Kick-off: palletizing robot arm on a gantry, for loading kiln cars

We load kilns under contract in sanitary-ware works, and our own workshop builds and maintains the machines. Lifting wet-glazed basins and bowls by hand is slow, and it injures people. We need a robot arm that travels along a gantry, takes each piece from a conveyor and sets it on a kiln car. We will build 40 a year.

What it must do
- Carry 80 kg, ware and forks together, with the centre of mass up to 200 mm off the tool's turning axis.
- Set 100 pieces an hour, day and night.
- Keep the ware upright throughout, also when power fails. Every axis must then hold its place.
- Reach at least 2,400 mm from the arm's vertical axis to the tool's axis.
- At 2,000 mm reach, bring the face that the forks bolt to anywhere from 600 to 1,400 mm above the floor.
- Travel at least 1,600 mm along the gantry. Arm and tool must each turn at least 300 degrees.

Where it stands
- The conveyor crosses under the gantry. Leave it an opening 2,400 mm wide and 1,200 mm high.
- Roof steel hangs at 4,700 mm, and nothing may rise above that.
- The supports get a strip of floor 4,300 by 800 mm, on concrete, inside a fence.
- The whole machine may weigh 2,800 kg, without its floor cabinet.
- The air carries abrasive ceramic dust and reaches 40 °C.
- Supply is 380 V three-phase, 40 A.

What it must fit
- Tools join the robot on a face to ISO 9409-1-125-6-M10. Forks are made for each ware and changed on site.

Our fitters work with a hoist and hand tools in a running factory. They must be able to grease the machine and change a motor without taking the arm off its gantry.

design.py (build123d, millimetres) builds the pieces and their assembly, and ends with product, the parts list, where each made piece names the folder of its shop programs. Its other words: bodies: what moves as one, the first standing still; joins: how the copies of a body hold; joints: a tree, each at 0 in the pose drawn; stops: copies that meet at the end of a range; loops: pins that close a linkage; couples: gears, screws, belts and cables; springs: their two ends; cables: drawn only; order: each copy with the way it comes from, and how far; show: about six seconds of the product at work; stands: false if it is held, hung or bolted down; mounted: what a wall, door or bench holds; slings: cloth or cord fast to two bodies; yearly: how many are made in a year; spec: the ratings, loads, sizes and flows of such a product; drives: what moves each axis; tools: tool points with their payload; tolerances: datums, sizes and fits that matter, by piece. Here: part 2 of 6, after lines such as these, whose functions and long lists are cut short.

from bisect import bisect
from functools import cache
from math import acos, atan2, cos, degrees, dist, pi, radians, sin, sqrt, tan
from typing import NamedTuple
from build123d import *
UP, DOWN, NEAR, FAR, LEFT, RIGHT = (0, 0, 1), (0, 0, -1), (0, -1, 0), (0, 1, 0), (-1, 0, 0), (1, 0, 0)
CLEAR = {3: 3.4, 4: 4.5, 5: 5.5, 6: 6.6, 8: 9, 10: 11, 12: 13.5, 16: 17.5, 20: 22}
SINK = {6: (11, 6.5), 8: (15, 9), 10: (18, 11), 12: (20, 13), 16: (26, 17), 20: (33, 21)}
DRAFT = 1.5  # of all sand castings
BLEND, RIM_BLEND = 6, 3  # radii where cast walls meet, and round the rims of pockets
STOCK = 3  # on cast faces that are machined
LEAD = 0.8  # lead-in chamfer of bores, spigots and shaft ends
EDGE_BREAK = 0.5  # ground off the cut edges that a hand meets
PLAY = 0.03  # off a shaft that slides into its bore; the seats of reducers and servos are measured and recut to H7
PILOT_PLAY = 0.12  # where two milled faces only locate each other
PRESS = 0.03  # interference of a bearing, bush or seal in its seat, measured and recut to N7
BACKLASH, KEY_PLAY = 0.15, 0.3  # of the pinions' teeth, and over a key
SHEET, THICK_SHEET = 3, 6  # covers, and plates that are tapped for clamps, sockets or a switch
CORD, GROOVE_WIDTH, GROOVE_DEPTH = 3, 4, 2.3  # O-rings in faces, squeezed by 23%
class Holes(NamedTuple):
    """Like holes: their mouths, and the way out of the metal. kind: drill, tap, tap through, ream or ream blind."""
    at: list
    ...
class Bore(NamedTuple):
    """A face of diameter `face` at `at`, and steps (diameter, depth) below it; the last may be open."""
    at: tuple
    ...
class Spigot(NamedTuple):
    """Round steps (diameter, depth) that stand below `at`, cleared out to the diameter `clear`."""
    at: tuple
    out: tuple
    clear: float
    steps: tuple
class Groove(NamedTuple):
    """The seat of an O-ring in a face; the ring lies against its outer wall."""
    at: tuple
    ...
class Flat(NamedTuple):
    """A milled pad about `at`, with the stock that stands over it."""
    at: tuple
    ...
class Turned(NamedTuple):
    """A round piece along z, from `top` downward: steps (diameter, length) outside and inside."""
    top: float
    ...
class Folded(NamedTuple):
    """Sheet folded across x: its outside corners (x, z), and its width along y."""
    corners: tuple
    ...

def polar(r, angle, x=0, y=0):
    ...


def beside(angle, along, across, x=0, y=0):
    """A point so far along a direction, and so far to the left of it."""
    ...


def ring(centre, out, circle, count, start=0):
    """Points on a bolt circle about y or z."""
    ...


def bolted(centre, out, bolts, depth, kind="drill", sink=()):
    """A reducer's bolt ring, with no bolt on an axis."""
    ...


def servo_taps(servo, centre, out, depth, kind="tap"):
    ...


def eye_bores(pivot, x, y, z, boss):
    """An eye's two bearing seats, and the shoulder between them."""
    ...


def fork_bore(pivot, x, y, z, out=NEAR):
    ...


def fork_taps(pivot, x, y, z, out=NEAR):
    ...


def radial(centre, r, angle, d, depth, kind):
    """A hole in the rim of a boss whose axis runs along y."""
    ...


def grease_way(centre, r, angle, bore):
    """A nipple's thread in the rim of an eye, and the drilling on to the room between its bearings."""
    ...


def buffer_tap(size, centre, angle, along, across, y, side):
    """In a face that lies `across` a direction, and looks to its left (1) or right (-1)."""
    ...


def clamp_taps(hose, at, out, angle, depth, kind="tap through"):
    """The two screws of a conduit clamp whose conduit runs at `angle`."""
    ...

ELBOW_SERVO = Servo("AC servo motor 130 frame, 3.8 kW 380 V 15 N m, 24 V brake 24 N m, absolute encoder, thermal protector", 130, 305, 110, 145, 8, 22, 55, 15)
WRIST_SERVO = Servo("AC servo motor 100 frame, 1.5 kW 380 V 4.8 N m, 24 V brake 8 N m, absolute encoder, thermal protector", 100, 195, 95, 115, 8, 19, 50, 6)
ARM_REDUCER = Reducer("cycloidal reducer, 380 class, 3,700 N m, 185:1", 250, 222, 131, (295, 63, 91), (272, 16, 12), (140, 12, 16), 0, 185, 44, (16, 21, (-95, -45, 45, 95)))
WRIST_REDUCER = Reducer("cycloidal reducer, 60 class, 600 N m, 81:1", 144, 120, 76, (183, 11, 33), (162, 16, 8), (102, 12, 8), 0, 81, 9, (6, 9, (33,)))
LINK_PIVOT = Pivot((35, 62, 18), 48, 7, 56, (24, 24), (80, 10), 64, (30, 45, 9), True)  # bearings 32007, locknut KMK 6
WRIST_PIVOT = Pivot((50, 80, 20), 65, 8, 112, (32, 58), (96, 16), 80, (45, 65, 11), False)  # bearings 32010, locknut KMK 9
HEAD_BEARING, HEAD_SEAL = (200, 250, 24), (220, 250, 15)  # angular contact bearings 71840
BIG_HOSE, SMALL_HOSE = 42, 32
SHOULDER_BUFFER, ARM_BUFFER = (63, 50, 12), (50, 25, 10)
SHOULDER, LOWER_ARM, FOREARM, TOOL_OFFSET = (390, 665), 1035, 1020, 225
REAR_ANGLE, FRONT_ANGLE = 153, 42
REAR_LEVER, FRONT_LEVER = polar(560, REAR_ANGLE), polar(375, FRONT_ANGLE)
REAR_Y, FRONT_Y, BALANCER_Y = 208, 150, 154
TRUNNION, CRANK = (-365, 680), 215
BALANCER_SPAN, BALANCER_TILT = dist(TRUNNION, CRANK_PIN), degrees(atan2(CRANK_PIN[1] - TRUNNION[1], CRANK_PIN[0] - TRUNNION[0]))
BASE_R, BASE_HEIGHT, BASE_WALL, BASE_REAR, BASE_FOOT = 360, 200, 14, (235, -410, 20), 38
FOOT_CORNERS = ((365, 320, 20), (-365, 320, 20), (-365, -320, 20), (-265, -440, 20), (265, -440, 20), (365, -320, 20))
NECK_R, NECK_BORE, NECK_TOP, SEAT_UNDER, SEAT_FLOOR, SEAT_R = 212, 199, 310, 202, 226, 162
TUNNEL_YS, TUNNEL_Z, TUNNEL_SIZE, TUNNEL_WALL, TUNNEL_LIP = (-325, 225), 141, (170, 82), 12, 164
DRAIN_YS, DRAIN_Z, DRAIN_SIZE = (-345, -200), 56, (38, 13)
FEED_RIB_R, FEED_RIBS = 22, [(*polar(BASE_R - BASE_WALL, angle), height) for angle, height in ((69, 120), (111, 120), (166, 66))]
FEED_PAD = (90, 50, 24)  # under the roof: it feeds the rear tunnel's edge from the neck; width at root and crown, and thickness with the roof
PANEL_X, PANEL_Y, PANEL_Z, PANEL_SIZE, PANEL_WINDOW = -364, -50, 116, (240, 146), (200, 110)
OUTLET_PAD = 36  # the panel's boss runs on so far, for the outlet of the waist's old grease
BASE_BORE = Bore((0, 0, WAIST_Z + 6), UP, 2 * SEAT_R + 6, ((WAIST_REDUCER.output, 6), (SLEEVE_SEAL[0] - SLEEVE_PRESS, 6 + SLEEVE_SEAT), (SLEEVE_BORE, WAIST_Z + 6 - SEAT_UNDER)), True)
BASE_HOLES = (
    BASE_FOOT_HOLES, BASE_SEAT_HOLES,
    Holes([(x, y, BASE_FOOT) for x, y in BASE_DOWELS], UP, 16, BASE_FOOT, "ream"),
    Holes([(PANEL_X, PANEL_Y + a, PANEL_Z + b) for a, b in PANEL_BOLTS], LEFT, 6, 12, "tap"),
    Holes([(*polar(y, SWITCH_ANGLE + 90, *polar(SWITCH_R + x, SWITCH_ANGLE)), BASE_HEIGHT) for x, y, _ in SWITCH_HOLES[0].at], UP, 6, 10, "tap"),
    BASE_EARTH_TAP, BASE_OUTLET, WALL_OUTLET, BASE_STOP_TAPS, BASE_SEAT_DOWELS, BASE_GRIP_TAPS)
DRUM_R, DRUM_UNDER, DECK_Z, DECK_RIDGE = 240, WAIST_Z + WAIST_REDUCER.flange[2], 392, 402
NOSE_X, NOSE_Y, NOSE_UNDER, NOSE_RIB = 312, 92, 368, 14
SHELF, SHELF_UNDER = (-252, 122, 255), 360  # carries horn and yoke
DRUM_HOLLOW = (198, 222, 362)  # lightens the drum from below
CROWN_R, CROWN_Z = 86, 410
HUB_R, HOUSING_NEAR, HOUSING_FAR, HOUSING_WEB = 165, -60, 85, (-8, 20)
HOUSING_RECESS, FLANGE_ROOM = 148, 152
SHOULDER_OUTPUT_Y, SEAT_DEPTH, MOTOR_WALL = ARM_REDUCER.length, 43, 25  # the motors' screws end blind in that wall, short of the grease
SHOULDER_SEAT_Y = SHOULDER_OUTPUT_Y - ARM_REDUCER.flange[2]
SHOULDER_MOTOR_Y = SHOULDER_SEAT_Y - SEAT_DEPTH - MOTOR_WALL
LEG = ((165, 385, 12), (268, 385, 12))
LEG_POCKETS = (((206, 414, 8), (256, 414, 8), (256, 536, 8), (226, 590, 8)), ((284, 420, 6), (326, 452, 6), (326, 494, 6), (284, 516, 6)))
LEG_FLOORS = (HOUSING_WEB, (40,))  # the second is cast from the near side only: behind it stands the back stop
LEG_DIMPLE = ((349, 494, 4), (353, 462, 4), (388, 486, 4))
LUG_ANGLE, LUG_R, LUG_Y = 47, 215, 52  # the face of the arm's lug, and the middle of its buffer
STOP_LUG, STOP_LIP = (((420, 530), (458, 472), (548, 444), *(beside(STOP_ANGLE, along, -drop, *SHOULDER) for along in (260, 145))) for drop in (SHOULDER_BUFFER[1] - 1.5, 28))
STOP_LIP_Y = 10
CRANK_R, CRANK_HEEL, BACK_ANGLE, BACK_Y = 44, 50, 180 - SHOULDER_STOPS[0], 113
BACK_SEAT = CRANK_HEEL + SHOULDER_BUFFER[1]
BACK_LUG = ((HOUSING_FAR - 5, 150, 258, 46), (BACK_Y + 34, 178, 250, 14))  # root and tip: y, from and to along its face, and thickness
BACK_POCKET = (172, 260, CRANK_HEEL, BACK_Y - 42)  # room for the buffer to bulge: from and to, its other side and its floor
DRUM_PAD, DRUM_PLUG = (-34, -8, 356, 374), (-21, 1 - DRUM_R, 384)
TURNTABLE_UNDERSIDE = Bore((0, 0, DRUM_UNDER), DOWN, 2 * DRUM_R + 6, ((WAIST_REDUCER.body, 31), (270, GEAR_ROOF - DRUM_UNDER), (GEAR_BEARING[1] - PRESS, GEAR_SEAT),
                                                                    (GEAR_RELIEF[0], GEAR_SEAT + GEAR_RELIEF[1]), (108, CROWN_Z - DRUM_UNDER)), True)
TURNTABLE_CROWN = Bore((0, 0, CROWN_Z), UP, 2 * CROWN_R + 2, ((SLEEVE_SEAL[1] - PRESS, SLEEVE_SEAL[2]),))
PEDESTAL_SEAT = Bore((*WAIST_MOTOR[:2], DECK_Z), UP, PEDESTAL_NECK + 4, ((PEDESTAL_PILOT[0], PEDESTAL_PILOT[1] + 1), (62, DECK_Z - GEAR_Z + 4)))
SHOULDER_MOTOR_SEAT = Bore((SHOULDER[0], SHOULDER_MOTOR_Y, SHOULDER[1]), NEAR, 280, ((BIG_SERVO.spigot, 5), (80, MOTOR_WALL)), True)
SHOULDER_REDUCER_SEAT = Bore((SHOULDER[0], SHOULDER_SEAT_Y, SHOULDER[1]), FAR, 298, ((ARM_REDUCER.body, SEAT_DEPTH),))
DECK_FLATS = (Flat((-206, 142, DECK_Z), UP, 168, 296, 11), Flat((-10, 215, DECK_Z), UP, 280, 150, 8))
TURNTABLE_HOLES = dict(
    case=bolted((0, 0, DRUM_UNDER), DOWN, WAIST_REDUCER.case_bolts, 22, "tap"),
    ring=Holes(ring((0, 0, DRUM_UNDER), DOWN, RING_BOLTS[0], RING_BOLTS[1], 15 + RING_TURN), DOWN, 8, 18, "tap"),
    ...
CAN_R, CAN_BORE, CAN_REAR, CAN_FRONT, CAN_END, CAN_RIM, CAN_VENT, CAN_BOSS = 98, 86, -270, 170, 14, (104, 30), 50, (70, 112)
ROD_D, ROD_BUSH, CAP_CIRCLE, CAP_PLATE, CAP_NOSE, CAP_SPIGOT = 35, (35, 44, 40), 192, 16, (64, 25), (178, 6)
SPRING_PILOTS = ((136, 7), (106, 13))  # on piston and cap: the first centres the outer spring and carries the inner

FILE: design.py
GUIDE_SEAT, GUIDE_PRESS, ROD_ROOM = (56, 22), 0.06, 38
CAN_CAP = Turned(CAP_PLATE + CAP_NOSE[1], (CAP_NOSE, (2 * CAN_RIM[0], CAP_PLATE), (CAP_SPIGOT[0] - 0.06, CAP_SPIGOT[1]), *SPRING_PILOTS), ((ROD_BUSH[1] - PRESS, ROD_BUSH[2]), (ROD_ROOM, 5), GUIDE_SEAT))
CAP_HOLES = Holes(ring((0, 0, CAP_PLATE), UP, CAP_CIRCLE, 8, 22.5), UP, CLEAR[8], CAP_PLATE)
GUIDE_LENGTH = 100  # its second bush keeps the piston clear of the cored bore
ROD_GUIDE = Turned(CAN_CAP.top - ROD_BUSH[2] - 5, ((GUIDE_SEAT[0] + GUIDE_PRESS, GUIDE_SEAT[1]), (GUIDE_SEAT[0] + 6, GUIDE_LENGTH - GUIDE_SEAT[1])),
                   ((ROD_ROOM, GUIDE_LENGTH - ROD_BUSH[2]), (ROD_BUSH[1] - PRESS, ROD_BUSH[2])))
EYE_R, EYE_NECK, EYE_BUSH, ROD_LENGTH = 44, (44, 80), (45, 55, 32), 655
ROD_GROUND = ROD_D - 0.06  # f7 once it is chromed, so that it runs in its two pressed bushes
LOCK_NUT, LOCK_GAP, ROD_STUD, ROD_FLATS = (30, 10), 22, 90, (30, 45, 70)  # two nuts lock the stud; the rod's spanner flats: across, and from its end
PISTON_Z = BALANCER_SPAN - EYE_NECK[1] - LOCK_GAP - ROD_LENGTH
PISTON_WEB, PISTON_SOCKET = 11, 6
PISTON = Turned(PISTON_SOCKET, (*SPRING_PILOTS[::-1], (166, 18)), ((ROD_D + 0.1, PISTON_SOCKET), (CLEAR[20], PISTON_WEB), SINK[20]))  # from the rod's end
OUTER_SEATS = (PISTON_Z + PISTON_SOCKET - sum(length for _, length in SPRING_PILOTS), CAN_FRONT - CAP_SPIGOT[1])
SPRING_SEATS = dict(outer=OUTER_SEATS, inner=(OUTER_SEATS[0] + SPRING_PILOTS[0][1], OUTER_SEATS[1] - SPRING_PILOTS[0][1]))
SPRINGS = dict(outer=(164, 13, 8.5, 540), inner=(128, 10, 10.5, 520))  # outside, wire, active coils, free length
ROD_TAPS = (Holes([(0, 0, 0)], DOWN, 20, 45, "tap"), Holes([(0, 0, ROD_LENGTH)], UP, 20, 45, "tap"))
ROD_EYE_BORES = [Bore((0, side * EYE_BUSH[2] / 2, 0), (0, side, 0), 0, ((EYE_BUSH[1] - PRESS, EYE_BUSH[2]),), True) for side in (-1, 1)]
ROD_EYE_TAP = Holes([(0, 0, -EYE_NECK[1])], DOWN, 20, 36, "tap")

# ---------------------------------------------------------------- lower arm: z from the shoulder to the elbow

ARM_NEAR, ARM_PARTING, ARM_HUB_FAR, ARM_WALL, HEAD_R = 88, 138, 222, 12, 150
HEAD_FAR = ARM_NEAR + 2 * (HEAD_SEAL[2] + HEAD_BEARING[2]) + 8
# rows: place along the link, half of its width, near and far face, radius of its edges
LOWER_ARM_ROWS = ((0, 158, 91, 215, 22), (110, 156, 91, 215, 22), (240, 143, 91, 215, 22), (350, 127, 91, 215, 22), (470, 115, 91, 215, 22), (580, 111, 91, 215, 22),
                  (650, 113, 91, 213, 22), (710, 120, 91, 190, 22), (770, 129, 91, 172, 22), (880, 141, 91, 171, 20), (LOWER_ARM, 144, 91, 171, 18))
ARM_ROOM, ARM_WINDOW_ZS, ARM_WINDOW = (100, 950), (350, 622), (150, 60)
ARM_RECESSES = (131, 125, 134, 163)  # radius and floor at the reducer, and behind the bolts
ARM_LUG, ARM_LUG_Y = ((66, 180, 8), *((*polar(r, LUG_ANGLE), 8) for r in (174, 252)), (112, 240, 8)), 30
ZERO_PAD, ZERO_PAD_Y = ((-56, 176, 6), (48, 176, 6), (26, 276, 6), (-40, 276, 6)), 82
# A dog that is cast on the forearm meets a buffer on the head when the two arms fold to this angle
FOLD_STOP, DOG_ANGLE, DOG_R, DOG_HALF, DOG_Y = 24, 48, 200, 25, 110
DOG_GAP = DOG_HALF + ARM_BUFFER[1]
HEAD_LUG_ANGLE = FOLD_STOP - 90 + DOG_ANGLE
HEAD_LUG, HEAD_LUG_YS = ((110, 46), (200, 54), (230, 22), (230, 0), (110, 0)), (ARM_NEAR - 1, 156)  # along and behind its face
HEAD_BUFFER_TAP = buffer_tap(ARM_BUFFER, (0, LOWER_ARM), HEAD_LUG_ANGLE, DOG_R, -DOG_GAP - 0.7, DOG_Y, 1)
HEAD_PAD = ((-142, 868, 6), (-104, 868, 6), (-104, 915, 6), (-142, 915, 6))
HEAD_GUSSET = ((-104, 778, 6), (-8, 752, 6), (-92, 874, 6), (-116, 874, 6))
TAB_Y, TAB_BOLTS, TAB_CLAMP, TAB_ANGLE, ARM_CLAMP, ARM_CLAMP_ANGLE = ARM_HUB_FAR, [(62, 335), (52, 380)], (134, 368), 104, (40, 590), 112
EAR_CLAMP, EAR_ANGLE = (196, -52), 82
COVER_R, COVER_CIRCLE = 160, 296
ARM_OUTPUT_SEAT = Bore((0, ARM_RECESSES[1], 0), NEAR, 2 * ARM_RECESSES[0] - 6, ((ARM_REDUCER.output, SHOULDER_OUTPUT_Y - ARM_RECESSES[1]),))
ARM_COVER_SEAT = Bore((0, ARM_HUB_FAR, 0), FAR, 2 * HUB_R + 2)
HEAD_SEAT = HEAD_SEAL[2] + HEAD_BEARING[2]
HEAD_BORES = (Bore((0, ARM_NEAR, LOWER_ARM), NEAR, 2 * HEAD_R + 2, ((HEAD_BEARING[1] - PRESS, HEAD_SEAT), (234, HEAD_FAR - ARM_NEAR - HEAD_SEAT)), True),
              Bore((0, HEAD_FAR, LOWER_ARM), FAR, 2 * HEAD_R + 2, ((HEAD_BEARING[1] - PRESS, HEAD_SEAT),)))
HEAD_GREASE = grease_way((0, (ARM_NEAR + HEAD_FAR) / 2, LOWER_ARM), HEAD_R, 90, HEAD_BORES[0].steps[1][0])
# The crank is one cheek with an overhung pin, so that all of it passes beside the rear link
CRANK_CHEEK, CRANK_BOSS, CRANK_SHANK, CRANK_HEAD, EYE_FLOAT = (98, 133), 62, 35, (58, 7), 0.5
CRANK_HEEL_PAD, CRANK_HEEL_YS = (-CRANK - 36, -140, -CRANK_HEEL - 0.6, -CRANK_BOSS / 2 - 2), (137, ARM_NEAR + 1)
CRANK_FACE = Bore((-CRANK, BALANCER_Y - EYE_BUSH[2] / 2 - EYE_FLOAT, 0), FAR, CRANK_BOSS + 6)
CRANK_GRIP = CRANK_FACE.at[1] - CRANK_CHEEK[0] - STOCK
CRANK_BORE = Bore((-CRANK, CRANK_CHEEK[0] + STOCK, 0), NEAR, CRANK_BOSS, ((CRANK_SHANK, CRANK_GRIP),), True)
CRANK_JOURNAL = (EYE_BUSH[0] - 0.04, EYE_BUSH[2] + 2 * EYE_FLOAT)  # f7, so that it runs in the eye's pressed bush
CRANK_PIN_SIZES = Turned(CRANK_JOURNAL[1] + CRANK_HEAD[1], (CRANK_HEAD, CRANK_JOURNAL, (CRANK_SHANK - PLAY, CRANK_GRIP - 6), (LINK_PIVOT.nut[0] - 2.3, 4), (LINK_PIVOT.nut[0], LINK_PIVOT.nut[2] + 4)))
CRANK_PIN_HOLES = Holes(ring((0, 0, CRANK_PIN_SIZES.top), UP, 28, 2), UP, 5, 7)  # for a pin spanner
ARM_PADS = (Bore((57, TAB_Y, 358), FAR, 84), Bore((ARM_CLAMP[0], TAB_Y, ARM_CLAMP[1]), FAR, 96))
ARM_BOLT_HOLES = bolted((0, ARM_RECESSES[3], 0), FAR, ARM_REDUCER.output_bolts, ARM_RECESSES[3] - SHOULDER_OUTPUT_Y, sink=(SINK[16][0], 5))
ARM_DOWELS = Holes([(x, ARM_RECESSES[3], 0) for x in ARM_REDUCER.dowels[2][::3]], FAR, ARM_REDUCER.dowels[0], ARM_RECESSES[3] - SHOULDER_OUTPUT_Y, "ream")
OUTLET_WAY = 16  # through the hub's floor, to the plug in the reducer's middle
ARM_TOOLING = Holes([(-14, LOWER_ARM_ROWS[0][3], z) for z in (ARM_WINDOW_ZS[0] - 20, ARM_WINDOW_ZS[0] + 50, ARM_WINDOW_ZS[1] - 50, ARM_WINDOW_ZS[1] + 14)], FAR, CLEAR[6], ARM_WALL + 2)
ARM_HOLES = (
    ARM_BOLT_HOLES, ARM_TOOLING, ARM_DOWELS,
    Holes(ring(ARM_COVER_SEAT.at, FAR, COVER_CIRCLE, 8, 22.5), FAR, 6, 12, "tap"),
    Holes([(x, TAB_Y, z) for x, z in TAB_BOLTS], FAR, 8, ARM_WALL + 8, "tap through"),
    clamp_taps(BIG_HOSE, ARM_PADS[1].at, FAR, ARM_CLAMP_ANGLE, 9, "tap"),
    Holes([(x, ZERO_PAD_Y, 258) for x in (-26, 12)], NEAR, 8, 12, "ream blind"),  # for the pins of the shoulder's zeroing gauge
    Holes([(-123, ARM_NEAR - 1, z) for z in (880, 903)], NEAR, 6, 8, "ream blind"),  # and of the elbow's
    ARM_DOWELS._replace(at=[(0, ARM_RECESSES[3], 0)], d=OUTLET_WAY, kind="drill"), HEAD_BUFFER_TAP, *HEAD_GREASE)

# ---------------------------------------------------------------- elbow bracket, about the elbow's axis

ELBOW_OUTPUT_Y = 66
BRACKET_WEB, BRACKET_PARTING, BRACKET_FAR, BRACKET_HUB_R, BRACKET_CUP, BRACKET_FLOOR = (182, 206), 194, 236, 124, 86, 32
BRACKET_BACK = HEAD_FAR + 4
REAR_ARM = ((0, 0, 42), (84, -2, -20), (560, 0, 104), (85, 50, 38))  # circles along and across the lever, from the eye
REAR_ARM_FAR = 218  # the rear arm is the thicker: the link bends its neck round the notch for the fork
FRONT_ARM = ((0, 0, 100), (375, 0, 42))
FORK_THROAT, FORK_R = 66, 44
# A post on the bracket reaches over the lower arm's head, with a buffer on each side: the forearm's dog meets one, and its tail the other
ELBOW_RANGE, ELBOW_STOPS = (-20, 110), (-21, 111)  # dip below level, and where the buffers are met; the front parallelogram would go flat at -42 and 138
TAIL_ANGLE, TAIL_Y = 234, 59
POST_FACES = ((DOG_ANGLE - ELBOW_STOPS[0], DOG_Y, 1), (TAIL_ANGLE - ELBOW_STOPS[1], TAIL_Y, -1))  # the lug's direction as it meets, the buffer's y, and the side
POST_SPAN, POST_TIP, POST_ARM = (166, 232), TAIL_Y - 28, (90, 236, -68, 68)
POST_ANGLE = (POST_FACES[0][0] + POST_FACES[1][0]) / 2
POST_TAPS = [buffer_tap(ARM_BUFFER, (0, 0), angle, DOG_R, side * DOG_GAP, y, -side) for angle, y, side in POST_FACES]
BRACKET_END = Bore((0, ELBOW_OUTPUT_Y, 0), NEAR, HEAD_BEARING[0] + 16)
HUB_REBATE = (168, 12.5)
BRACKET_SPIGOT = Spigot(BRACKET_END.at, NEAR, 2 * BRACKET_HUB_R + 8, (HUB_REBATE, (HEAD_BEARING[0], HEAD_FAR - HEAD_SEAL[2] - ELBOW_OUTPUT_Y), (HEAD_SEAL[0], BRACKET_BACK - ELBOW_OUTPUT_Y)))
SPACER_BOLTS = ((HUB_REBATE[0] + HEAD_BEARING[0]) / 2, 12, 6)
SPACER_TAPS = bolted((0, ELBOW_OUTPUT_Y + HUB_REBATE[1], 0), NEAR, SPACER_BOLTS, 13, "tap")
BRACKET_COVER_SEAT = Bore((0, BRACKET_FAR, 0), FAR, 2 * BRACKET_HUB_R + 2)
BRACKET_EYE_R = 46
BRACKET_EYE = eye_bores(LINK_PIVOT, REAR_LEVER[0], REAR_Y, REAR_LEVER[1], 2 * BRACKET_EYE_R)
BRACKET_GREASE = grease_way((REAR_LEVER[0], REAR_Y, REAR_LEVER[1]), BRACKET_EYE_R, 100, BRACKET_EYE[0].steps[1][0])
BRACKET_FORK = fork_bore(LINK_PIVOT, FRONT_LEVER[0], FRONT_Y, FRONT_LEVER[1])
ELBOW_COVER_R, ELBOW_COVER_CIRCLE = 116, 208
BRACKET_BOLT_HOLES = bolted((0, ELBOW_OUTPUT_Y + BRACKET_FLOOR, 0), FAR, ARM_REDUCER.output_bolts, BRACKET_FLOOR, sink=(SINK[16][0], 5))
BRACKET_DOWELS = Holes([(x, ELBOW_OUTPUT_Y + BRACKET_FLOOR, 0) for x in ARM_REDUCER.dowels[2][1:3]], FAR, ARM_REDUCER.dowels[0], BRACKET_FLOOR, "ream")
BRACKET_OUTLET = BRACKET_DOWELS._replace(at=[(0, ELBOW_OUTPUT_Y + BRACKET_FLOOR, 0)], d=OUTLET_WAY, kind="drill")
BRACKET_TOOLING = Holes([(x, BRACKET_WEB[0], z) for x, z in (polar(150, a) for a in (REAR_ANGLE + 24, REAR_ANGLE - 22, FRONT_ANGLE + 19, FRONT_ANGLE - 22))], NEAR, CLEAR[6], REAR_ARM_FAR - BRACKET_WEB[0])
BRACKET_HOLES = (BRACKET_BOLT_HOLES, BRACKET_TOOLING, fork_taps(LINK_PIVOT, FRONT_LEVER[0], FRONT_Y, FRONT_LEVER[1]),
                 Holes(ring(BRACKET_COVER_SEAT.at, FAR, ELBOW_COVER_CIRCLE, 6), FAR, 6, 12, "tap"), BRACKET_DOWELS, BRACKET_OUTLET, SPACER_TAPS, *BRACKET_GREASE, *POST_TAPS)
# The spacer's screws draw it against the head bearings until its flange meets the shim. The shim is sold 1.5 thick, and each leaf peeled off adds 0.05 of preload
HEAD_SHIM = (HUB_REBATE[0], HEAD_BEARING[0] - 1, 1)
SPACER_LENGTH, SPACER_GAP = ARM_NEAR + HEAD_SEAL[2] - ELBOW_OUTPUT_Y, 1
SPACER_RECESS = (SPACER_BOLTS[0] + 12, SINK[6][1])
SPACER_FLANGE = HUB_REBATE[1] - HEAD_SHIM[2] - SPACER_GAP - SPACER_RECESS[1]
ELBOW_SPACER = Turned(5, ((236, 15), (HEAD_SEAL[0], SPACER_LENGTH - 10)),
                      ((ARM_REDUCER.output, 5 + SPACER_GAP), SPACER_RECESS, (HUB_REBATE[0] + 1, SPACER_FLANGE), (HEAD_BEARING[0] + PILOT_PLAY, SPACER_LENGTH - HUB_REBATE[1] + HEAD_SHIM[2])))
SPACER_HOLES = bolted((0, 0, -SPACER_GAP - SPACER_RECESS[1]), UP, SPACER_BOLTS, SPACER_FLANGE)

# ---------------------------------------------------------------- forearm: x from the elbow to the wrist

FOREARM_NEAR, FOREARM_FAR, FOREARM_RIM_R, FOREARM_RECESS, FOREARM_WALL, TIP_R = -118, 84, 153, 130, 10, 60
ELBOW_MOTOR_Y = ELBOW_OUTPUT_Y - ARM_REDUCER.length + SHOULDER_MOTOR_Y
FOREARM_ROWS = ((0, 150, -112, 78, 24), (110, 147, -112, 77, 24), (195, 135, -112, 72, 24), (240, 127, -90, 67, 22), (285, 120, -66, 64, 20), (430, 100, -60, 60, 18),
                (650, 78, -55, 55, 17), (860, 63, -51, 51, 16), (FOREARM, 54, -50, 50, 15))
FOREARM_ROOM, FOREARM_SLOT, FOREARM_HOLE = (100, 950), (420, 156, 58), (790, 50)
ELBOW_REDUCER_SEAT = Bore((0, ELBOW_OUTPUT_Y - ARM_REDUCER.flange[2], 0), FAR, 298, ((ARM_REDUCER.body, SEAT_DEPTH),))
ELBOW_MOTOR_SEAT = Bore((0, ELBOW_MOTOR_Y, 0), NEAR, 2 * FOREARM_RECESS - 12, ((ELBOW_SERVO.spigot, 5), (80, MOTOR_WALL)), True)
FOREARM_RIM = Bore((0, FOREARM_NEAR, 0), NEAR, 2 * FOREARM_RIM_R + 10)
FOREARM_EYE = eye_bores(WRIST_PIVOT, FOREARM, 0, 0, 2 * TIP_R)
FOREARM_GREASE = grease_way((FOREARM, 0, 0), TIP_R, 60, FOREARM_EYE[0].steps[1][0])
LUG_TIP = DOG_R + 28
DOG_EAR = [(*beside(DOG_ANGLE, along, across), 8) for along, across in ((150, -40), (LUG_TIP + 4, -30), (LUG_TIP + 4, 30), (150, 40))]
DOG = (HUB_R, LUG_TIP, -DOG_HALF - 0.7, DOG_HALF + 0.7)
TAIL = ((150, -DOG_HALF - 1.5, 6), (LUG_TIP, -DOG_HALF - 1.5, 6), (LUG_TIP, 8, 6), (144, 56, 6))
TAIL_RAMP = ((LUG_TIP, TAIL_Y - 26), (150, -60))  # a gusset leads its load down to the reducer's seat
STANDOFF = Folded(((42, 0), (0, 0), (0, 46), (-52, 46)), 76)
STANDOFF_XS, STANDOFF_Y, STANDOFF_CLAMP = (589, 873), -66, -30
STANDOFF_HOLES = (Holes([(26, y, SHEET) for y in (-22, 22)], UP, CLEAR[8], SHEET), clamp_taps(SMALL_HOSE, (STANDOFF_CLAMP, 0, 46), UP, 0, SHEET, "drill")._replace(d=CLEAR[6]))
PLATE_BOLTS, PLATE_CLAMPS = [(176, -24), (176, 24)], ((144, 145, 112), (219, 2, 0))
ELBOW_PLATE = ((158, -45, 8), (240, -45, 8), (240, 45, 12), (186, 178, 10), (94, 142, 10), (158, 45, 60))
FOREARM_PADS = (Bore((176, FOREARM_NEAR, 0), NEAR, 84), *(Bore((x + 24, STANDOFF_Y, 0), NEAR, 84) for x in STANDOFF_XS))
ELBOW_GREASE = Holes(ring(ELBOW_MOTOR_SEAT.at, NEAR, 204, 2), NEAR, 6, MOTOR_WALL, "tap through")
FOREARM_TOOLING = [Holes([(x, side * y, 0) for x, y in ((535, 58), (556, 58), (700, 55), (850, 52))], (0, side, 0), CLEAR[6], FOREARM_WALL + 2) for side in (-1, 1)]  # behind the conduit
ELBOW_PLATE_TAPS = Holes([(x, FOREARM_NEAR, z) for x, z in PLATE_BOLTS], NEAR, 8, FOREARM_WALL + 7, "tap through")
FOREARM_HOLES = (
    bolted(ELBOW_REDUCER_SEAT.at, FAR, ARM_REDUCER.case_bolts, 36, "tap"), servo_taps(ELBOW_SERVO, ELBOW_MOTOR_SEAT.at, NEAR, 16), ELBOW_GREASE, ELBOW_PLATE_TAPS,
    Holes([(x + a, STANDOFF_Y, b) for x in STANDOFF_XS for a, b, _ in STANDOFF_HOLES[0].at], NEAR, 8, 26, "tap through"), *FOREARM_GREASE,
    Holes([(956, -50.5, 22), (964, -50.5, 38)], NEAR, 6, 8, "tap"),
    radial((0, 60, 0), HUB_R - 1.5, 275, 6, HUB_R - FLANGE_ROOM - 2, "ream"))  # takes the plunger of the zeroing gauge

# ---------------------------------------------------------------- levelling links, about their first pivot

REAR_LINK_ROWS = ((72, 29, -23, 23, 7), (300, 34, -23, 23, 7), (LOWER_ARM / 2, 38, -23, 23, 7), (LOWER_ARM - 300, 34, -23, 23, 7), (LOWER_ARM - 72, 29, -23, 23, 7))
FORK_BACK, FORK_WIDTH, REAR_LINK_FLUTE = 92, 72, (790, 34, 9)
REAR_LINK_BORES = [fork_bore(LINK_PIVOT, 0, 0, z) for z in (0, LOWER_ARM)]
REAR_LINK_TAPS = [fork_taps(LINK_PIVOT, 0, 0, z) for z in (0, LOWER_ARM)]
REAR_LINK_TOOLING = [Holes([(0, y, z) for z in (FORK_BACK - 14, LOWER_ARM - FORK_BACK + 14)], out, CLEAR[6], abs(y)) for y, out in ((2 - LINK_PIVOT.near, NEAR), (LINK_PIVOT.far, FAR))]
FRONT_LINK_HALF, FRONT_EYE_R = 24, 46
FRONT_LINK_OUTLINE = ((0, 0, 42), (76, 15, -25), (FOREARM - 76, 15, -25), (FOREARM, 0, 42), (FOREARM - 80, 38, 55), (80, 38, 55))
FRONT_LINK_PAD, FRONT_LINK_RIB = (352, 66, 104, 40), (504, 516, 50, 83)
FRONT_LINK_BORES = [eye_bores(LINK_PIVOT, x, 0, 0, 2 * FRONT_EYE_R) for x in (0, FOREARM)]
FRONT_LINK_GREASE = [grease_way((x, 0, 0), FRONT_EYE_R, angle, FRONT_LINK_BORES[0][0].steps[1][0]) for x, angle in ((0, 165), (FOREARM, 20))]
FRONT_LINK_TAPS = Holes([(FRONT_LINK_PAD[0] + a, -FRONT_LINK_HALF - 3, FRONT_LINK_PAD[1] + b) for a in (-14, 14) for b in (-9, 9)], NEAR, 6, 12, "tap")
FRONT_LINK_TOOLING = Holes([(x, -FRONT_LINK_HALF, FRONT_LINK_PAD[1]) for x in (130, FOREARM - 130)], NEAR, CLEAR[6], 2 * FRONT_LINK_HALF)

# ---------------------------------------------------------------- wrist, about its pivot

WRIST_R, WRIST_UNDER, WRIST_FLOOR, WRIST_MOTOR_Z, WRIST_BOSS, WRIST_FRONT = 90, -193, (-150, -132), -76, 65, 305
WRIST_BELT = (92, -142, -84)  # round the neck: radius, from and to
TOOL_Z = WRIST_UNDER - WRIST_REDUCER.flange[2]
HORN_PLATE = (96, FRONT_Y - LINK_PIVOT.eye / 2 - LINK_PIVOT.gap)
CHEEK_OUTLINE = ((0, 0, WRIST_BOSS), (112, -125, 25), (205, -130, 20), (205, -100, 20), (72, 2, 30))
WRIST_HORN_OUTLINE = ((0, 0, 40), (112, -123, 25), (WRIST_FRONT - 20, -128, 20), (*FRONT_LEVER, 46))
WRIST_HORN_PANEL = ((132, 66, 36), (224, 66, 36), (228, 128, 36))
WRIST_BRIDGE, WRIST_CABLE_HOLE, WRIST_CLAMP, WRIST_CLAMP_ANGLE = (266, 168, 26), (116, -46, 40), (72, -84), 52
WRIST_POCKET = (180, 290, -134, -92, 82)  # lightens the housing from the far side: x, z and its floor
WRIST_FORK = fork_bore(WRIST_PIVOT, 0, 0, 0)
WRIST_HORN_FORK = fork_bore(LINK_PIVOT, FRONT_LEVER[0], FRONT_Y, FRONT_LEVER[1])
WRIST_REDUCER_SEAT = Bore((TOOL_OFFSET, 0, WRIST_UNDER), DOWN, 2 * WRIST_R + 6, ((WRIST_REDUCER.body, 46),))
WRIST_ROOM = (128, -98)  # grease room over the reducer: diameter and roof
WRIST_MOTOR_SEAT = Bore((TOOL_OFFSET, 0, WRIST_MOTOR_Z), UP, 150, ((WRIST_SERVO.spigot, 4.1), (60, WRIST_MOTOR_Z - WRIST_ROOM[1])), True)
WRIST_GROOVE = Groove((TOOL_OFFSET, 0, WRIST_MOTOR_Z - WRIST_MOTOR_SEAT.steps[0][1]), UP, 74)  # under the servo's spigot, as its flange has no room for a ring
WRIST_GREASE = Holes([(TOOL_OFFSET + WRIST_BELT[0], 0, z) for z in (-112, -134)], RIGHT, 6, WRIST_BELT[0] - WRIST_ROOM[0] / 2 + 0.5, "tap through")
WRIST_TOOLING = (Holes([(x, HORN_PLATE[0] + 6, z) for x, z in ((132, 76), (228, 130))], NEAR, CLEAR[8], HORN_PLATE[1] - HORN_PLATE[0] - 6),
                 Holes([(118, y, WRIST_FLOOR[0]) for y in (-38, 38)], DOWN, CLEAR[8], WRIST_FLOOR[1] - WRIST_FLOOR[0]))  # drains

WRIST_HOLES = dict(
    pivot=fork_taps(WRIST_PIVOT, 0, 0, 0), horn=fork_taps(LINK_PIVOT, FRONT_LEVER[0], FRONT_Y, FRONT_LEVER[1]),
    case=bolted(WRIST_REDUCER_SEAT.at, DOWN, WRIST_REDUCER.case_bolts, 26, "tap"), motor=servo_taps(WRIST_SERVO, WRIST_MOTOR_SEAT.at, UP, 15),
    clamp=clamp_taps(SMALL_HOSE, (WRIST_CLAMP[0], 2 - WRIST_PIVOT.near, WRIST_CLAMP[1]), NEAR, WRIST_CLAMP_ANGLE, 12, "tap"), grease=WRIST_GREASE,
    zero=Holes([(TOOL_OFFSET, 0.5 - WRIST_R, WRIST_UNDER + 30)], NEAR, 6, 8, "ream blind"))  # a gauge with two pins joins it to the tool flange

# ---------------------------------------------------------------- tool, below the wrist reducer's output face

ISO_FLANGE, ISO_CIRCLE, ISO_PILOT, FLANGE_FACE = 160, 125, 80, -20  # ISO 9409-1-125-6-M10
TOOL_FLANGE = Turned(3, ((144, 10), (ISO_FLANGE, 13)), ((WRIST_REDUCER.output, 3), (50, 13), (ISO_PILOT, 7)))
ISO_DOWEL_ANGLE = 90
ISO_DOWEL = polar(ISO_CIRCLE / 2, ISO_DOWEL_ANGLE)
TOOL_FLANGE_HOLES = (bolted((0, 0, FLANGE_FACE), DOWN, WRIST_REDUCER.output_bolts, -FLANGE_FACE, sink=SINK[8]),
                     Holes(ring((0, 0, FLANGE_FACE), DOWN, ISO_CIRCLE, 6), DOWN, 10, 3 - FLANGE_FACE, "tap through"),
                     Holes([(*ISO_DOWEL, FLANGE_FACE)], DOWN, 10, 3 - FLANGE_FACE, "ream"))
FLANGE_CLOCK = Holes([(WRIST_REDUCER.dowels[2][0], 0, -TOOL_FLANGE.inside[1][1])], DOWN, WRIST_REDUCER.dowels[0], TOOL_FLANGE.inside[1][1], "ream")
FLANGE_ZERO = Holes([(0, -ISO_FLANGE / 2, FLANGE_FACE + TOOL_FLANGE.outside[1][1] / 2)], NEAR, 6, 8, "ream blind")
TUBE_D, TUBE_WALL, TUBE_FOOT, TUBE_PLATE, TUBE_SOCKET = 88.9, 4, -894, 13, 4
TUBE_LENGTH = FLANGE_FACE - TUBE_FOOT - 2 * (TUBE_PLATE - TUBE_SOCKET)
TUBE_FLANGE = Turned(5, ((ISO_PILOT - PLAY, 5), (ISO_FLANGE, TUBE_PLATE)), ((50, 5 + TUBE_PLATE - TUBE_SOCKET), (TUBE_D + 0.3, TUBE_SOCKET)))
TUBE_FLANGE_HOLES = (Holes(ring((0, 0, -TUBE_PLATE), DOWN, ISO_CIRCLE, 6), DOWN, CLEAR[10], TUBE_PLATE), Holes([(*ISO_DOWEL, -TUBE_PLATE)], DOWN, 10, TUBE_PLATE, "ream"))
COLLAR_R, COLLAR_UNDER, COLLAR_HEIGHT, COLLAR_EAR, COLLAR_SLIT = 51, -205, 68, (-25, 28, 130), (15, 2)
COLLAR_BORES = [Bore((0, 0, z), out, 0, ((TUBE_D + 0.1, COLLAR_HEIGHT),), True) for z, out in ((COLLAR_HEIGHT, UP), (0, DOWN))]
COLLAR_BOLTS = [(93, z) for z in (16, 52)]
COLLAR_HOLES = (Holes([(COLLAR_EAR[1], y, z) for y, z in COLLAR_BOLTS], RIGHT, CLEAR[8], COLLAR_EAR[1] - sum(COLLAR_SLIT)),
                Holes([(COLLAR_SLIT[0], y, z) for y, z in COLLAR_BOLTS], RIGHT, 8, 20, "tap"))
COLLAR_LOCK = Holes([(-COLLAR_R, 0, COLLAR_HEIGHT / 2)], LEFT, 8, COLLAR_R - TUBE_D / 2, "tap through")  # its set screw keeps the side arm's angle
SIDE_ARM_SECTION, SIDE_ARM_X, SIDE_ARM_Z, SIDE_ARM_LENGTH = (40, 50, 3), -5, -176, 530
STRIP_SIZE, STRIP_Y, STRIP_SLOT, STRIP_SENSOR_XS, STRIP_SENSOR_Y = (460, 100, 6), 665, (110, 9), (-195, 0, 195), 18
STRIP_NOTCH = COLLAR_EAR[2] + SIDE_ARM_LENGTH - STRIP_Y
STRIP_TAPS = Holes([(x, STRIP_SENSOR_Y, STRIP_SIZE[2]) for x in STRIP_SENSOR_XS], UP, 18, STRIP_SIZE[2], "tap through", fine=1)
HOLDER_XS, HOLDER_Y, HOLDER_TOP, HOLDER_PLATE, HOLDER_GAP, HOLDER_WALL = (-92, 140), 82, 15, 10, 68, 56
HOLDER_UNDER = TUBE_FOOT - HOLDER_TOP - HOLDER_WALL
HOLDER_FOOT = HOLDER_XS[1] - HOLDER_GAP
EYE_SENSOR, EYE_SENSOR_Y = (40, 30, 26), -56
HOLDER_TAPS = (Holes(ring((0, 0, HOLDER_TOP), UP, ISO_CIRCLE, 6), UP, 10, HOLDER_TOP, "tap through"),
               Holes([(HOLDER_XS[0], EYE_SENSOR_Y + y, HOLDER_TOP / 2) for y in (-9, 9)], LEFT, 4, 12, "tap"))
TINE_TAPS = Holes([(42, y, 0) for y in (-42, 42)], DOWN, 10, HOLDER_PLATE, "tap through")
TINE_THICKNESS = 20  # tines are made to suit each ware; none is fitted, and their screws stand out by this much
TOOL_CABLE, TIES = 8, ((146, -95), (195, -400), (195, -732))  # angle and height of the ties on the tube
TIE_R = (TUBE_D + TOOL_CABLE) / 2
CONDUIT_TIE = (701, -132, 8)  # on the forearm
LOOP_TIES, LOOP_DROOP = ((361, -100, -122), (383, -100, -135)), 30  # they bind the spare length of the tool's cable, before the wrist


# ---------------------------------------------------------------- sketches and features

def outline(points):
    return Face(Wire.make_polygon([(x, y, 0) for x, y in points]))


def half_section(points):
    """Points (radius, z), to be revolved about z."""
    points = [p for k, p in enumerate(points) if dist(p, points[k - 1]) > 1e-6]
    return Face(Wire.make_polygon([(r, 0, z) for r, z in points]))


def spun(points):
    return Solid.revolve(half_section(points), 360, Axis.Z)


def tube(outside, inside, z0, z1):
    return spun([(inside / 2, z0), (outside / 2, z0), (outside / 2, z1), (inside / 2, z1)])


def block(x0, x1, y0, y1, z0, z1):
    return Solid.make_box(x1 - x0, y1 - y0, z1 - z0, Plane((x0, y0, z0)))


def disc(x, y, r):
    return Face(Wire.make_circle(r, Plane((x, y, 0))))


def belt(circles):
    """The outline that runs anticlockwise round circles (x, y, r); it is hollow where r is negative."""
    normals = [degrees(atan2(b[1] - a[1], b[0] - a[0]) - acos((a[2] - b[2]) / dist(a[:2], b[:2]))) for a, b in zip(circles, [*circles[1:], circles[0]])]
    edges = []
    for k, (x, y, r) in enumerate(circles):
        start, end, after = normals[k - 1], normals[k], circles[(k + 1) % len(circles)]
        turn = (end - start) % 360 if r > 0 else -((start - end) % 360)
        edges += [Edge.make_three_point_arc(*(polar(r, start + turn * t, x, y) for t in (0, 0.5, 1))), Edge.make_line(polar(r, end, x, y), polar(after[2], end, *after[:2]))]
    return Face(Wire(edges))


def rounded(corners):
    """An anticlockwise polygon whose corners (x, y, r) are rounded."""
    circles = []
    for k, (x, y, r) in enumerate(corners):
        a, b = ((Vector(*corners[j % len(corners)][:2]) - Vector(x, y)).normalized() for j in (k - 1, k + 1))
        centre = Vector(x, y) + (a + b) * (r / abs(a.cross(b).Z))
        circles.append((centre.X, centre.Y, r if b.cross(a).Z > 0 else -r))
    return belt(circles)


def oblong(x0, x1, y0, y1, r):
    return rounded([(x0, y0, r), (x1, y0, r), (x1, y1, r), (x0, y1, r)])


def slot(x0, y0, x1, y1, width):
    return belt([(x0, y0, width / 2), (x1, y1, width / 2)])


def facing(at, out):
    """The place whose z points along `out`."""
    return Location(Plane(at, RIGHT if abs(out[0]) < 1e-9 else FAR, out))


def prism(face, z0, z1):
    return Pos(0, 0, z0) * Solid.extrude(face, (0, 0, z1 - z0))


def across(face, y0, y1):
    """A straight body along y, from an outline in x and z."""
    return facing((0, y1, 0), NEAR) * prism(face, 0, y1 - y0)


def drafted(face, height, edge=0):
    body = Solid.extrude_taper(face, (0, 0, height), DRAFT)
    return body.fillet(edge, body.edges().group_by(Axis.Z)[-1]) if edge else body


def raised(face, start, end, edge=0):
    """A drafted body along y, from an outline in x and z; its far end has round edges."""
    body = drafted(face, abs(end - start), edge)
    return facing((0, start, 0), NEAR) * (body if end < start else body.mirror(Plane.XY))


def slab(face, near, parting, far, edge=0):
    return raised(face, parting, near, edge).fuse(raised(face, parting, far, edge))


def blend(builder, r=BLEND):
    """Rounds the edges where the last feature meets the rest of a casting."""
    fillet(builder.edges(Select.NEW), r)


def row_at(rows, s):
    """A link's sizes at s, on curves that pass through its rows and never overshoot them."""
    k = min(max(bisect([row[0] for row in rows], s) - 1, 0), len(rows) - 2)
    h = rows[k + 1][0] - rows[k][0]
    t, sizes = (s - rows[k][0]) / h, []
    for i in range(1, len(rows[0])):
        rates = [(b[i] - a[i]) / (b[0] - a[0]) for a, b in zip(rows, rows[1:])]
        slopes = [rates[0], *(2 * p * q / (p + q) if p * q > 0 else 0 for p, q in zip(rates, rates[1:])), rates[-1]]
        sizes.append((1 + 2 * t) * (1 - t) ** 2 * rows[k][i] + t * (1 - t) ** 2 * h * slopes[k] + t * t * (3 - 2 * t) * rows[k + 1][i] + t * t * (t - 1) * h * slopes[k + 1])
    return sizes


def link_sections(rows, parting, span=None, wall=0, along=UP, count=24):
    """Drafted box sections with round edges, evenly spaced along z or x; with `wall`, those of the room inside."""
    start, end = span or (rows[0][0], rows[-1][0])
    sections = []
    for k in range(count):
        s = start + (end - start) * k / (count - 1)
        half, near, far, r = row_at(rows, s)
        half, near, far, r = half - wall, near + wall, far - wall, max(r - wall, 6)
        a, b = (half - tan(radians(DRAFT)) * abs(y - parting) for y in (near, far))
        face = outline([(-a, near), (a, near), (half, parting), (b, far), (-b, far), (-half, parting)])
        face = face.fillet_2d(r, [v for v in face.vertices() if abs(v.Y - parting) > 1])
        sections.append((Pos(0, 0, s) if along == UP else Pos(s, 0, 0) * Rot(0, 90, 0)) * face)
    return sections


def gear_outline(module, teeth):
    """Involute teeth of 20 degrees, the first on +x."""
    pitch = module * teeth / 2
    base, root, tip = pitch * cos(radians(20)), pitch - 1.25 * module, pitch + module
    involute = lambda r: degrees(sqrt((r / base) ** 2 - 1) - acos(base / r))
    half = lambda r: 90 / teeth - degrees(BACKLASH / 2 / pitch) + involute(pitch) - involute(max(r, base))
    low, edges = max(base, root), []
    for k in range(teeth):
        a, flank = 360 * k / teeth, [low + (tip - low) * t for t in (0, 0.1, 0.3, 0.6, 1)]
        for side in (-1, 1):
            edges.append(Edge.make_spline([Vector(*polar(r, a + side * half(r))) for r in flank]))
            if low > root:
                edges.append(Edge.make_line(polar(root, a + side * half(low)), polar(low, a + side * half(low))))
        edges.append(Edge.make_three_point_arc(*(polar(tip, a + side * half(tip)) for side in (-1, 0, 1))))
        edges.append(Edge.make_three_point_arc(polar(root, a + half(low)), polar(root, a + 180 / teeth), polar(root, a + 360 / teeth - half(low))))
    return Face(Wire(edges))


def cutters(feature):
    """What a hole pattern, groove, flat, bore or spigot takes away."""
    if isinstance(feature, Holes):
        r, depth, over = feature.d / 2, feature.depth, 6 if feature.sink else 1
        mouth = [(feature.sink[0] / 2, over), (feature.sink[0] / 2, -feature.sink[1]), (r, -feature.sink[1])] if feature.sink else [(r, over)]
        core = feature.drill / 2
        end = [(r, -depth), (core, -depth), (core, -feature.drilled), (0, -feature.drilled - core * tan(radians(20)))] if feature.blind else [(r, -depth - 1), (0, -depth - 1)]
        tool = spun([(0, over), *mouth, *end])
        return [facing(at, feature.out) * tool for at in feature.at]
    if isinstance(feature, Groove):
        return [facing(feature.at, feature.out) * tube(feature.middle + GROOVE_WIDTH, feature.middle - GROOVE_WIDTH, -GROOVE_DEPTH, 1)]
    if isinstance(feature, Flat):
        pad = oblong(-feature.length / 2, feature.length / 2, -feature.width / 2, feature.width / 2, feature.corner)
        return [facing(feature.at, feature.out) * prism(pad, 0, feature.stock + 1)]
    points, z = [], 0
    for d, depth in feature.steps:
        points += [(d / 2 + (LEAD if isinstance(feature, Bore) else -LEAD), z), (d / 2, z - LEAD), (d / 2, -depth)]
        z = -depth
    if isinstance(feature, Spigot):
        return [facing(feature.at, feature.out) * spun([*points, (feature.clear / 2, z), (feature.clear / 2, 0)])]
    rim = feature.face / 2 or points[0][0]
    end = [(points[-1][0], z - 1), (0, z - 1)] if feature.open else [(0, z)]
    return [facing(feature.at, feature.out) * spun([(0, 3 * STOCK), (rim, 3 * STOCK), (rim, 0), *points, *end])]


def machine(*features):
    """Cuts bores, flats and then holes into the piece that is being built."""
    for feature in features:
        if not isinstance(feature, Holes):
            add(cutters(feature), mode=Mode.SUBTRACT)
    holes = [tool for feature in features if isinstance(feature, Holes) for tool in cutters(feature)]
    if holes:
        add(holes, mode=Mode.SUBTRACT)


def all_round(face):
    return face.outer_wire().edges()


def with_windows(face):
    return [edge for wire in face.wires() if len(wire.edges()) > 2 for edge in wire.edges()]


def plate(face, thickness, *features, holes=(), broken=None):
    """A flat piece on z = 0, with cut holes (x, y, diameter) and machined features; `broken` picks the edges of each side that are broken."""
    with BuildPart() as part:
        with BuildSketch():
            add(face)
            for x, y, d in holes:
                with Locations((x, y)):
                    Circle(d / 2, mode=Mode.SUBTRACT)
        extrude(amount=thickness)
        if broken:
            chamfer([edge for side in part.faces().filter_by(Plane.XY) for edge in broken(side)], EDGE_BREAK)
        machine(*features)
    return part.part


def turned(sizes, *features):
    with BuildPart() as part:
        revolve(sizes.section(), Axis.Z)
        machine(*features)
    return part.part


def folded(sheet, *features, cut=(), broken=False):
    """Square bends with an inside radius of one thickness; `broken`: with the edges of its blank broken."""
    t, (outer, inner) = sheet.thickness, sheet.sides()
    with BuildPart() as part:
        with BuildSketch(Plane.XZ):
            face = outline([(p.X, p.Y) for p in outer + inner[::-1]])
            for before, a, b in zip(outer, outer[1:-1], inner[1:-1]):
                for point, r in zip((a, b), (2 * t, t) if (b - a).dot(a - before) < 0 else (t, 2 * t)):
                    face = face.fillet_2d(r, [face.vertices().sort_by_distance(point)[0]])
            add(face)
        extrude(amount=sheet.width / 2, both=True)
        if broken:
            lips = [part.edges().filter_by(Axis.Y).sort_by_distance((p.X, 0, p.Y))[0] for side in (outer, inner) for p in (side[0], side[-1])]
            chamfer(lips + [edge for end in part.faces().filter_by(Plane.XZ) for edge in all_round(end)], EDGE_BREAK)
        if cut:
            add(list(cut), mode=Mode.SUBTRACT)
        machine(*features)
    return part.part


# ---------------------------------------------------------------- castings: each as it is poured, its cored room, and the finished piece

def base_plan(inset=0):
    x, y, r = BASE_REAR
    return belt([(0, 0, BASE_R - inset), (inset - x, y + inset, r), (x - inset, y + inset, r)])


def tunnel(y, wall=0):
    """A pocket for the tine of a fork lift, right through the base."""
    width, height = (size / 2 + wall for size in TUNNEL_SIZE)
    return facing((0, y, TUNNEL_Z), RIGHT) * prism(oblong(-width, width, -height, height, 10 + wall), -BASE_R - 40, BASE_R + 40)


@cache
def base_casting():
    with BuildPart() as base:
        add(Pos(0, 0, -STOCK) * drafted(base_plan(), BASE_HEIGHT + STOCK, 10))
        add(Pos(0, 0, -STOCK) * drafted(rounded(FOOT_CORNERS), BASE_FOOT + STOCK, 4))
        blend(base)
        with BuildSketch(Plane.XZ) as neck:
            add(outline([(0, BASE_HEIGHT - 5), (NECK_R + 12, BASE_HEIGHT - 5), (NECK_R + 12, BASE_HEIGHT), (NECK_R, BASE_HEIGHT), (NECK_R - 2.9, NECK_TOP), (NECK_BORE, NECK_TOP),
                         (NECK_BORE - 2.2, SEAT_FLOOR), (SEAT_R, SEAT_FLOOR), (SEAT_R - 1, BASE_BORE.at[2] + STOCK), (0, BASE_BORE.at[2] + STOCK)]))
            fillet([v for v in neck.vertices() if v.Y in (BASE_HEIGHT, SEAT_FLOOR) and SEAT_R <= v.X <= NECK_R], 8)
        revolve(axis=Axis.Z)
        width, height = (size / 2 for size in PANEL_SIZE)
        add(facing((PANEL_X, PANEL_Y, PANEL_Z), RIGHT) * prism(oblong(-width, width + OUTLET_PAD, -height, height, 8), 0, 50))
    return base.part


@cache
def base_room():
    with BuildPart() as room:
        add(Pos(0, 0, -STOCK - 1) * drafted(base_plan(BASE_WALL), BASE_HEIGHT - BASE_WALL + STOCK, 8))
        add(Pos(0, 0, BASE_HEIGHT - 40) * drafted(disc(0, 0, NECK_BORE - 8), SEAT_UNDER - BASE_HEIGHT + 40, 8))
        add([tunnel(y, TUNNEL_WALL) for y in TUNNEL_YS], mode=Mode.SUBTRACT)
        add([Pos(x, y, -2 * STOCK) * drafted(disc(0, 0, FEED_RIB_R), height + 2 * STOCK, BLEND) for x, y, height in FEED_RIBS], mode=Mode.SUBTRACT)
        width, height = (size / 2 for size in PANEL_WINDOW)
        add(facing((PANEL_X, PANEL_Y, PANEL_Z), RIGHT) * prism(oblong(-width, width, -height, height, 8), -5, 70))
        for y in DRAIN_YS:
            reach = (DRAIN_SIZE[0] - DRAIN_SIZE[1]) / 2
            add(facing((0, y, DRAIN_Z), RIGHT) * prism(slot(-reach, 0, reach, 0, DRAIN_SIZE[1]), -BASE_R, BASE_R))
        add([tunnel(y) for y in TUNNEL_YS])
        add(tunnel(TUNNEL_YS[1] + TUNNEL_WALL).cut(block(-TUNNEL_LIP, TUNNEL_LIP, 0, BASE_R, 0, BASE_HEIGHT)).solids())  # blunts the mouths' lips
        root, crown, thickness = FEED_PAD
        ramp = [(root / 2, BASE_HEIGHT - BASE_WALL), (crown / 2, BASE_HEIGHT - thickness)]
        add(across(outline(ramp + [(-x, z) for x, z in ramp[::-1]]), BASE_REAR[1] - 2, -NECK_BORE), mode=Mode.SUBTRACT)
    return room.part


def make_base():
    with BuildPart() as base:
        add(base_casting())
        add(base_room(), mode=Mode.SUBTRACT)
        split(bisect_by=Plane.XY)
        machine(BASE_BORE, *BASE_HOLES)
    return base.part


@cache
def turntable_casting():
    fall = tan(radians(DRAFT)) * 300
    with BuildPart() as table:
        add(tube(2 * DRUM_R, 0, DRUM_UNDER - STOCK, DECK_RIDGE + 5))
        add(prism(belt([(0, 0, DRUM_R - 0.5), (NOSE_X - 14, 14 - NOSE_Y, 12), (NOSE_X - 2, 0, 3), (NOSE_X - 14, NOSE_Y - 14, 12)]), NOSE_UNDER, DECK_RIDGE + 5))
        blend(table)
        add(prism(rounded([(SHELF[0], 0, 4), (0, 0, 4), (SHELF[1] + 7, 150, 4), (SHELF[1], SHELF[2], 16), (SHELF[0] + 7, SHELF[2], 16)]), SHELF_UNDER, DECK_RIDGE + 5))
        blend(table)
        for y in (NOSE_RIB - NOSE_Y, 0, NOSE_Y - NOSE_RIB):
            heel = sqrt(DRUM_R ** 2 - y * y)
            add(across(outline([(heel - 15, DRUM_UNDER + 4), (heel, DRUM_UNDER + 4), (NOSE_X - 10, NOSE_UNDER + 1), (heel - 15, NOSE_UNDER + 1)]), y - NOSE_RIB / 2, y + NOSE_RIB / 2))
        roof = outline([(-300, DECK_RIDGE - fall), (0, DECK_RIDGE), (300, DECK_RIDGE - fall), (300, DECK_RIDGE + 20), (-300, DECK_RIDGE + 20)])
        add(facing((0, 0, 0), RIGHT) * prism(roof, -400, 400), mode=Mode.SUBTRACT)
        add(tube(2 * CROWN_R, 0, DECK_Z, CROWN_Z + STOCK))
        add(slab(belt([(*SHOULDER, HUB_R), *LEG]), HOUSING_NEAR, 0, HOUSING_FAR, 4))
        add([raised(rounded([(*corner, 5) for corner in corners]), 0, y, 2) for corners, y in ((STOP_LUG, HOUSING_FAR - 1), (STOP_LIP, STOP_LIP_Y))])
        add(raised(disc(*SHOULDER, HOUSING_RECESS), HOUSING_NEAR - 1, SHOULDER_MOTOR_Y - STOCK, 4), mode=Mode.SUBTRACT)
        add(raised(disc(*SHOULDER, FLANGE_ROOM), HOUSING_FAR + 1, SHOULDER_SEAT_Y + STOCK), mode=Mode.SUBTRACT)
        for pocket, floors in zip(LEG_POCKETS, LEG_FLOORS):
            add([raised(rounded(pocket), face, floor, 3) for face, floor in zip((HOUSING_NEAR - 1, HOUSING_FAR + 1), floors)], mode=Mode.SUBTRACT)
            blend(table, RIM_BLEND)
        add(raised(rounded(LEG_DIMPLE), HOUSING_NEAR - 1, HOUSING_NEAR + 26), mode=Mode.SUBTRACT)
        blend(table, RIM_BLEND)
        add(raised(oblong(*DRUM_PAD, 3), 8 - DRUM_R, -DRUM_R - 3, 1))
        back, (start, end, side, floor) = Pos(*SHOULDER) * Rot(0, 0, BACK_ANGLE), BACK_POCKET
        loft([facing((0, y, 0), NEAR) * back * oblong(a, b, BACK_SEAT - 5, BACK_SEAT + thickness, 4) for y, a, b, thickness in BACK_LUG], ruled=True)
        add(raised(back * oblong(start, end, side, BACK_SEAT + 1, 5), BACK_LUG[1][0] + 4, floor, 3), mode=Mode.SUBTRACT)
    return table.part


def turntable_room():
    groove = tube(2 * DRUM_HOLLOW[1], 2 * DRUM_HOLLOW[0], DRUM_UNDER - 2 * STOCK, DRUM_HOLLOW[2])
    return groove.fillet(8, groove.edges().filter_by(GeomType.CIRCLE).group_by(Axis.Z)[-1])


def make_turntable():
    with BuildPart() as table:
        add(turntable_casting())
        add(turntable_room(), mode=Mode.SUBTRACT)
        machine(TURNTABLE_UNDERSIDE, TURNTABLE_CROWN, PEDESTAL_SEAT, SHOULDER_MOTOR_SEAT, SHOULDER_REDUCER_SEAT, *DECK_FLATS, *TURNTABLE_HOLES.values())
    return table.part


def clipped_square(side, diagonal):
    """A motor flange: a square whose corners are cut off."""
    a, b = side / 2, diagonal / sqrt(2) - side / 2
    return [(a, -b), (a, b), (b, a), (-b, a), (-a, b), (-a, -b), (-b, -a), (b, -a)]
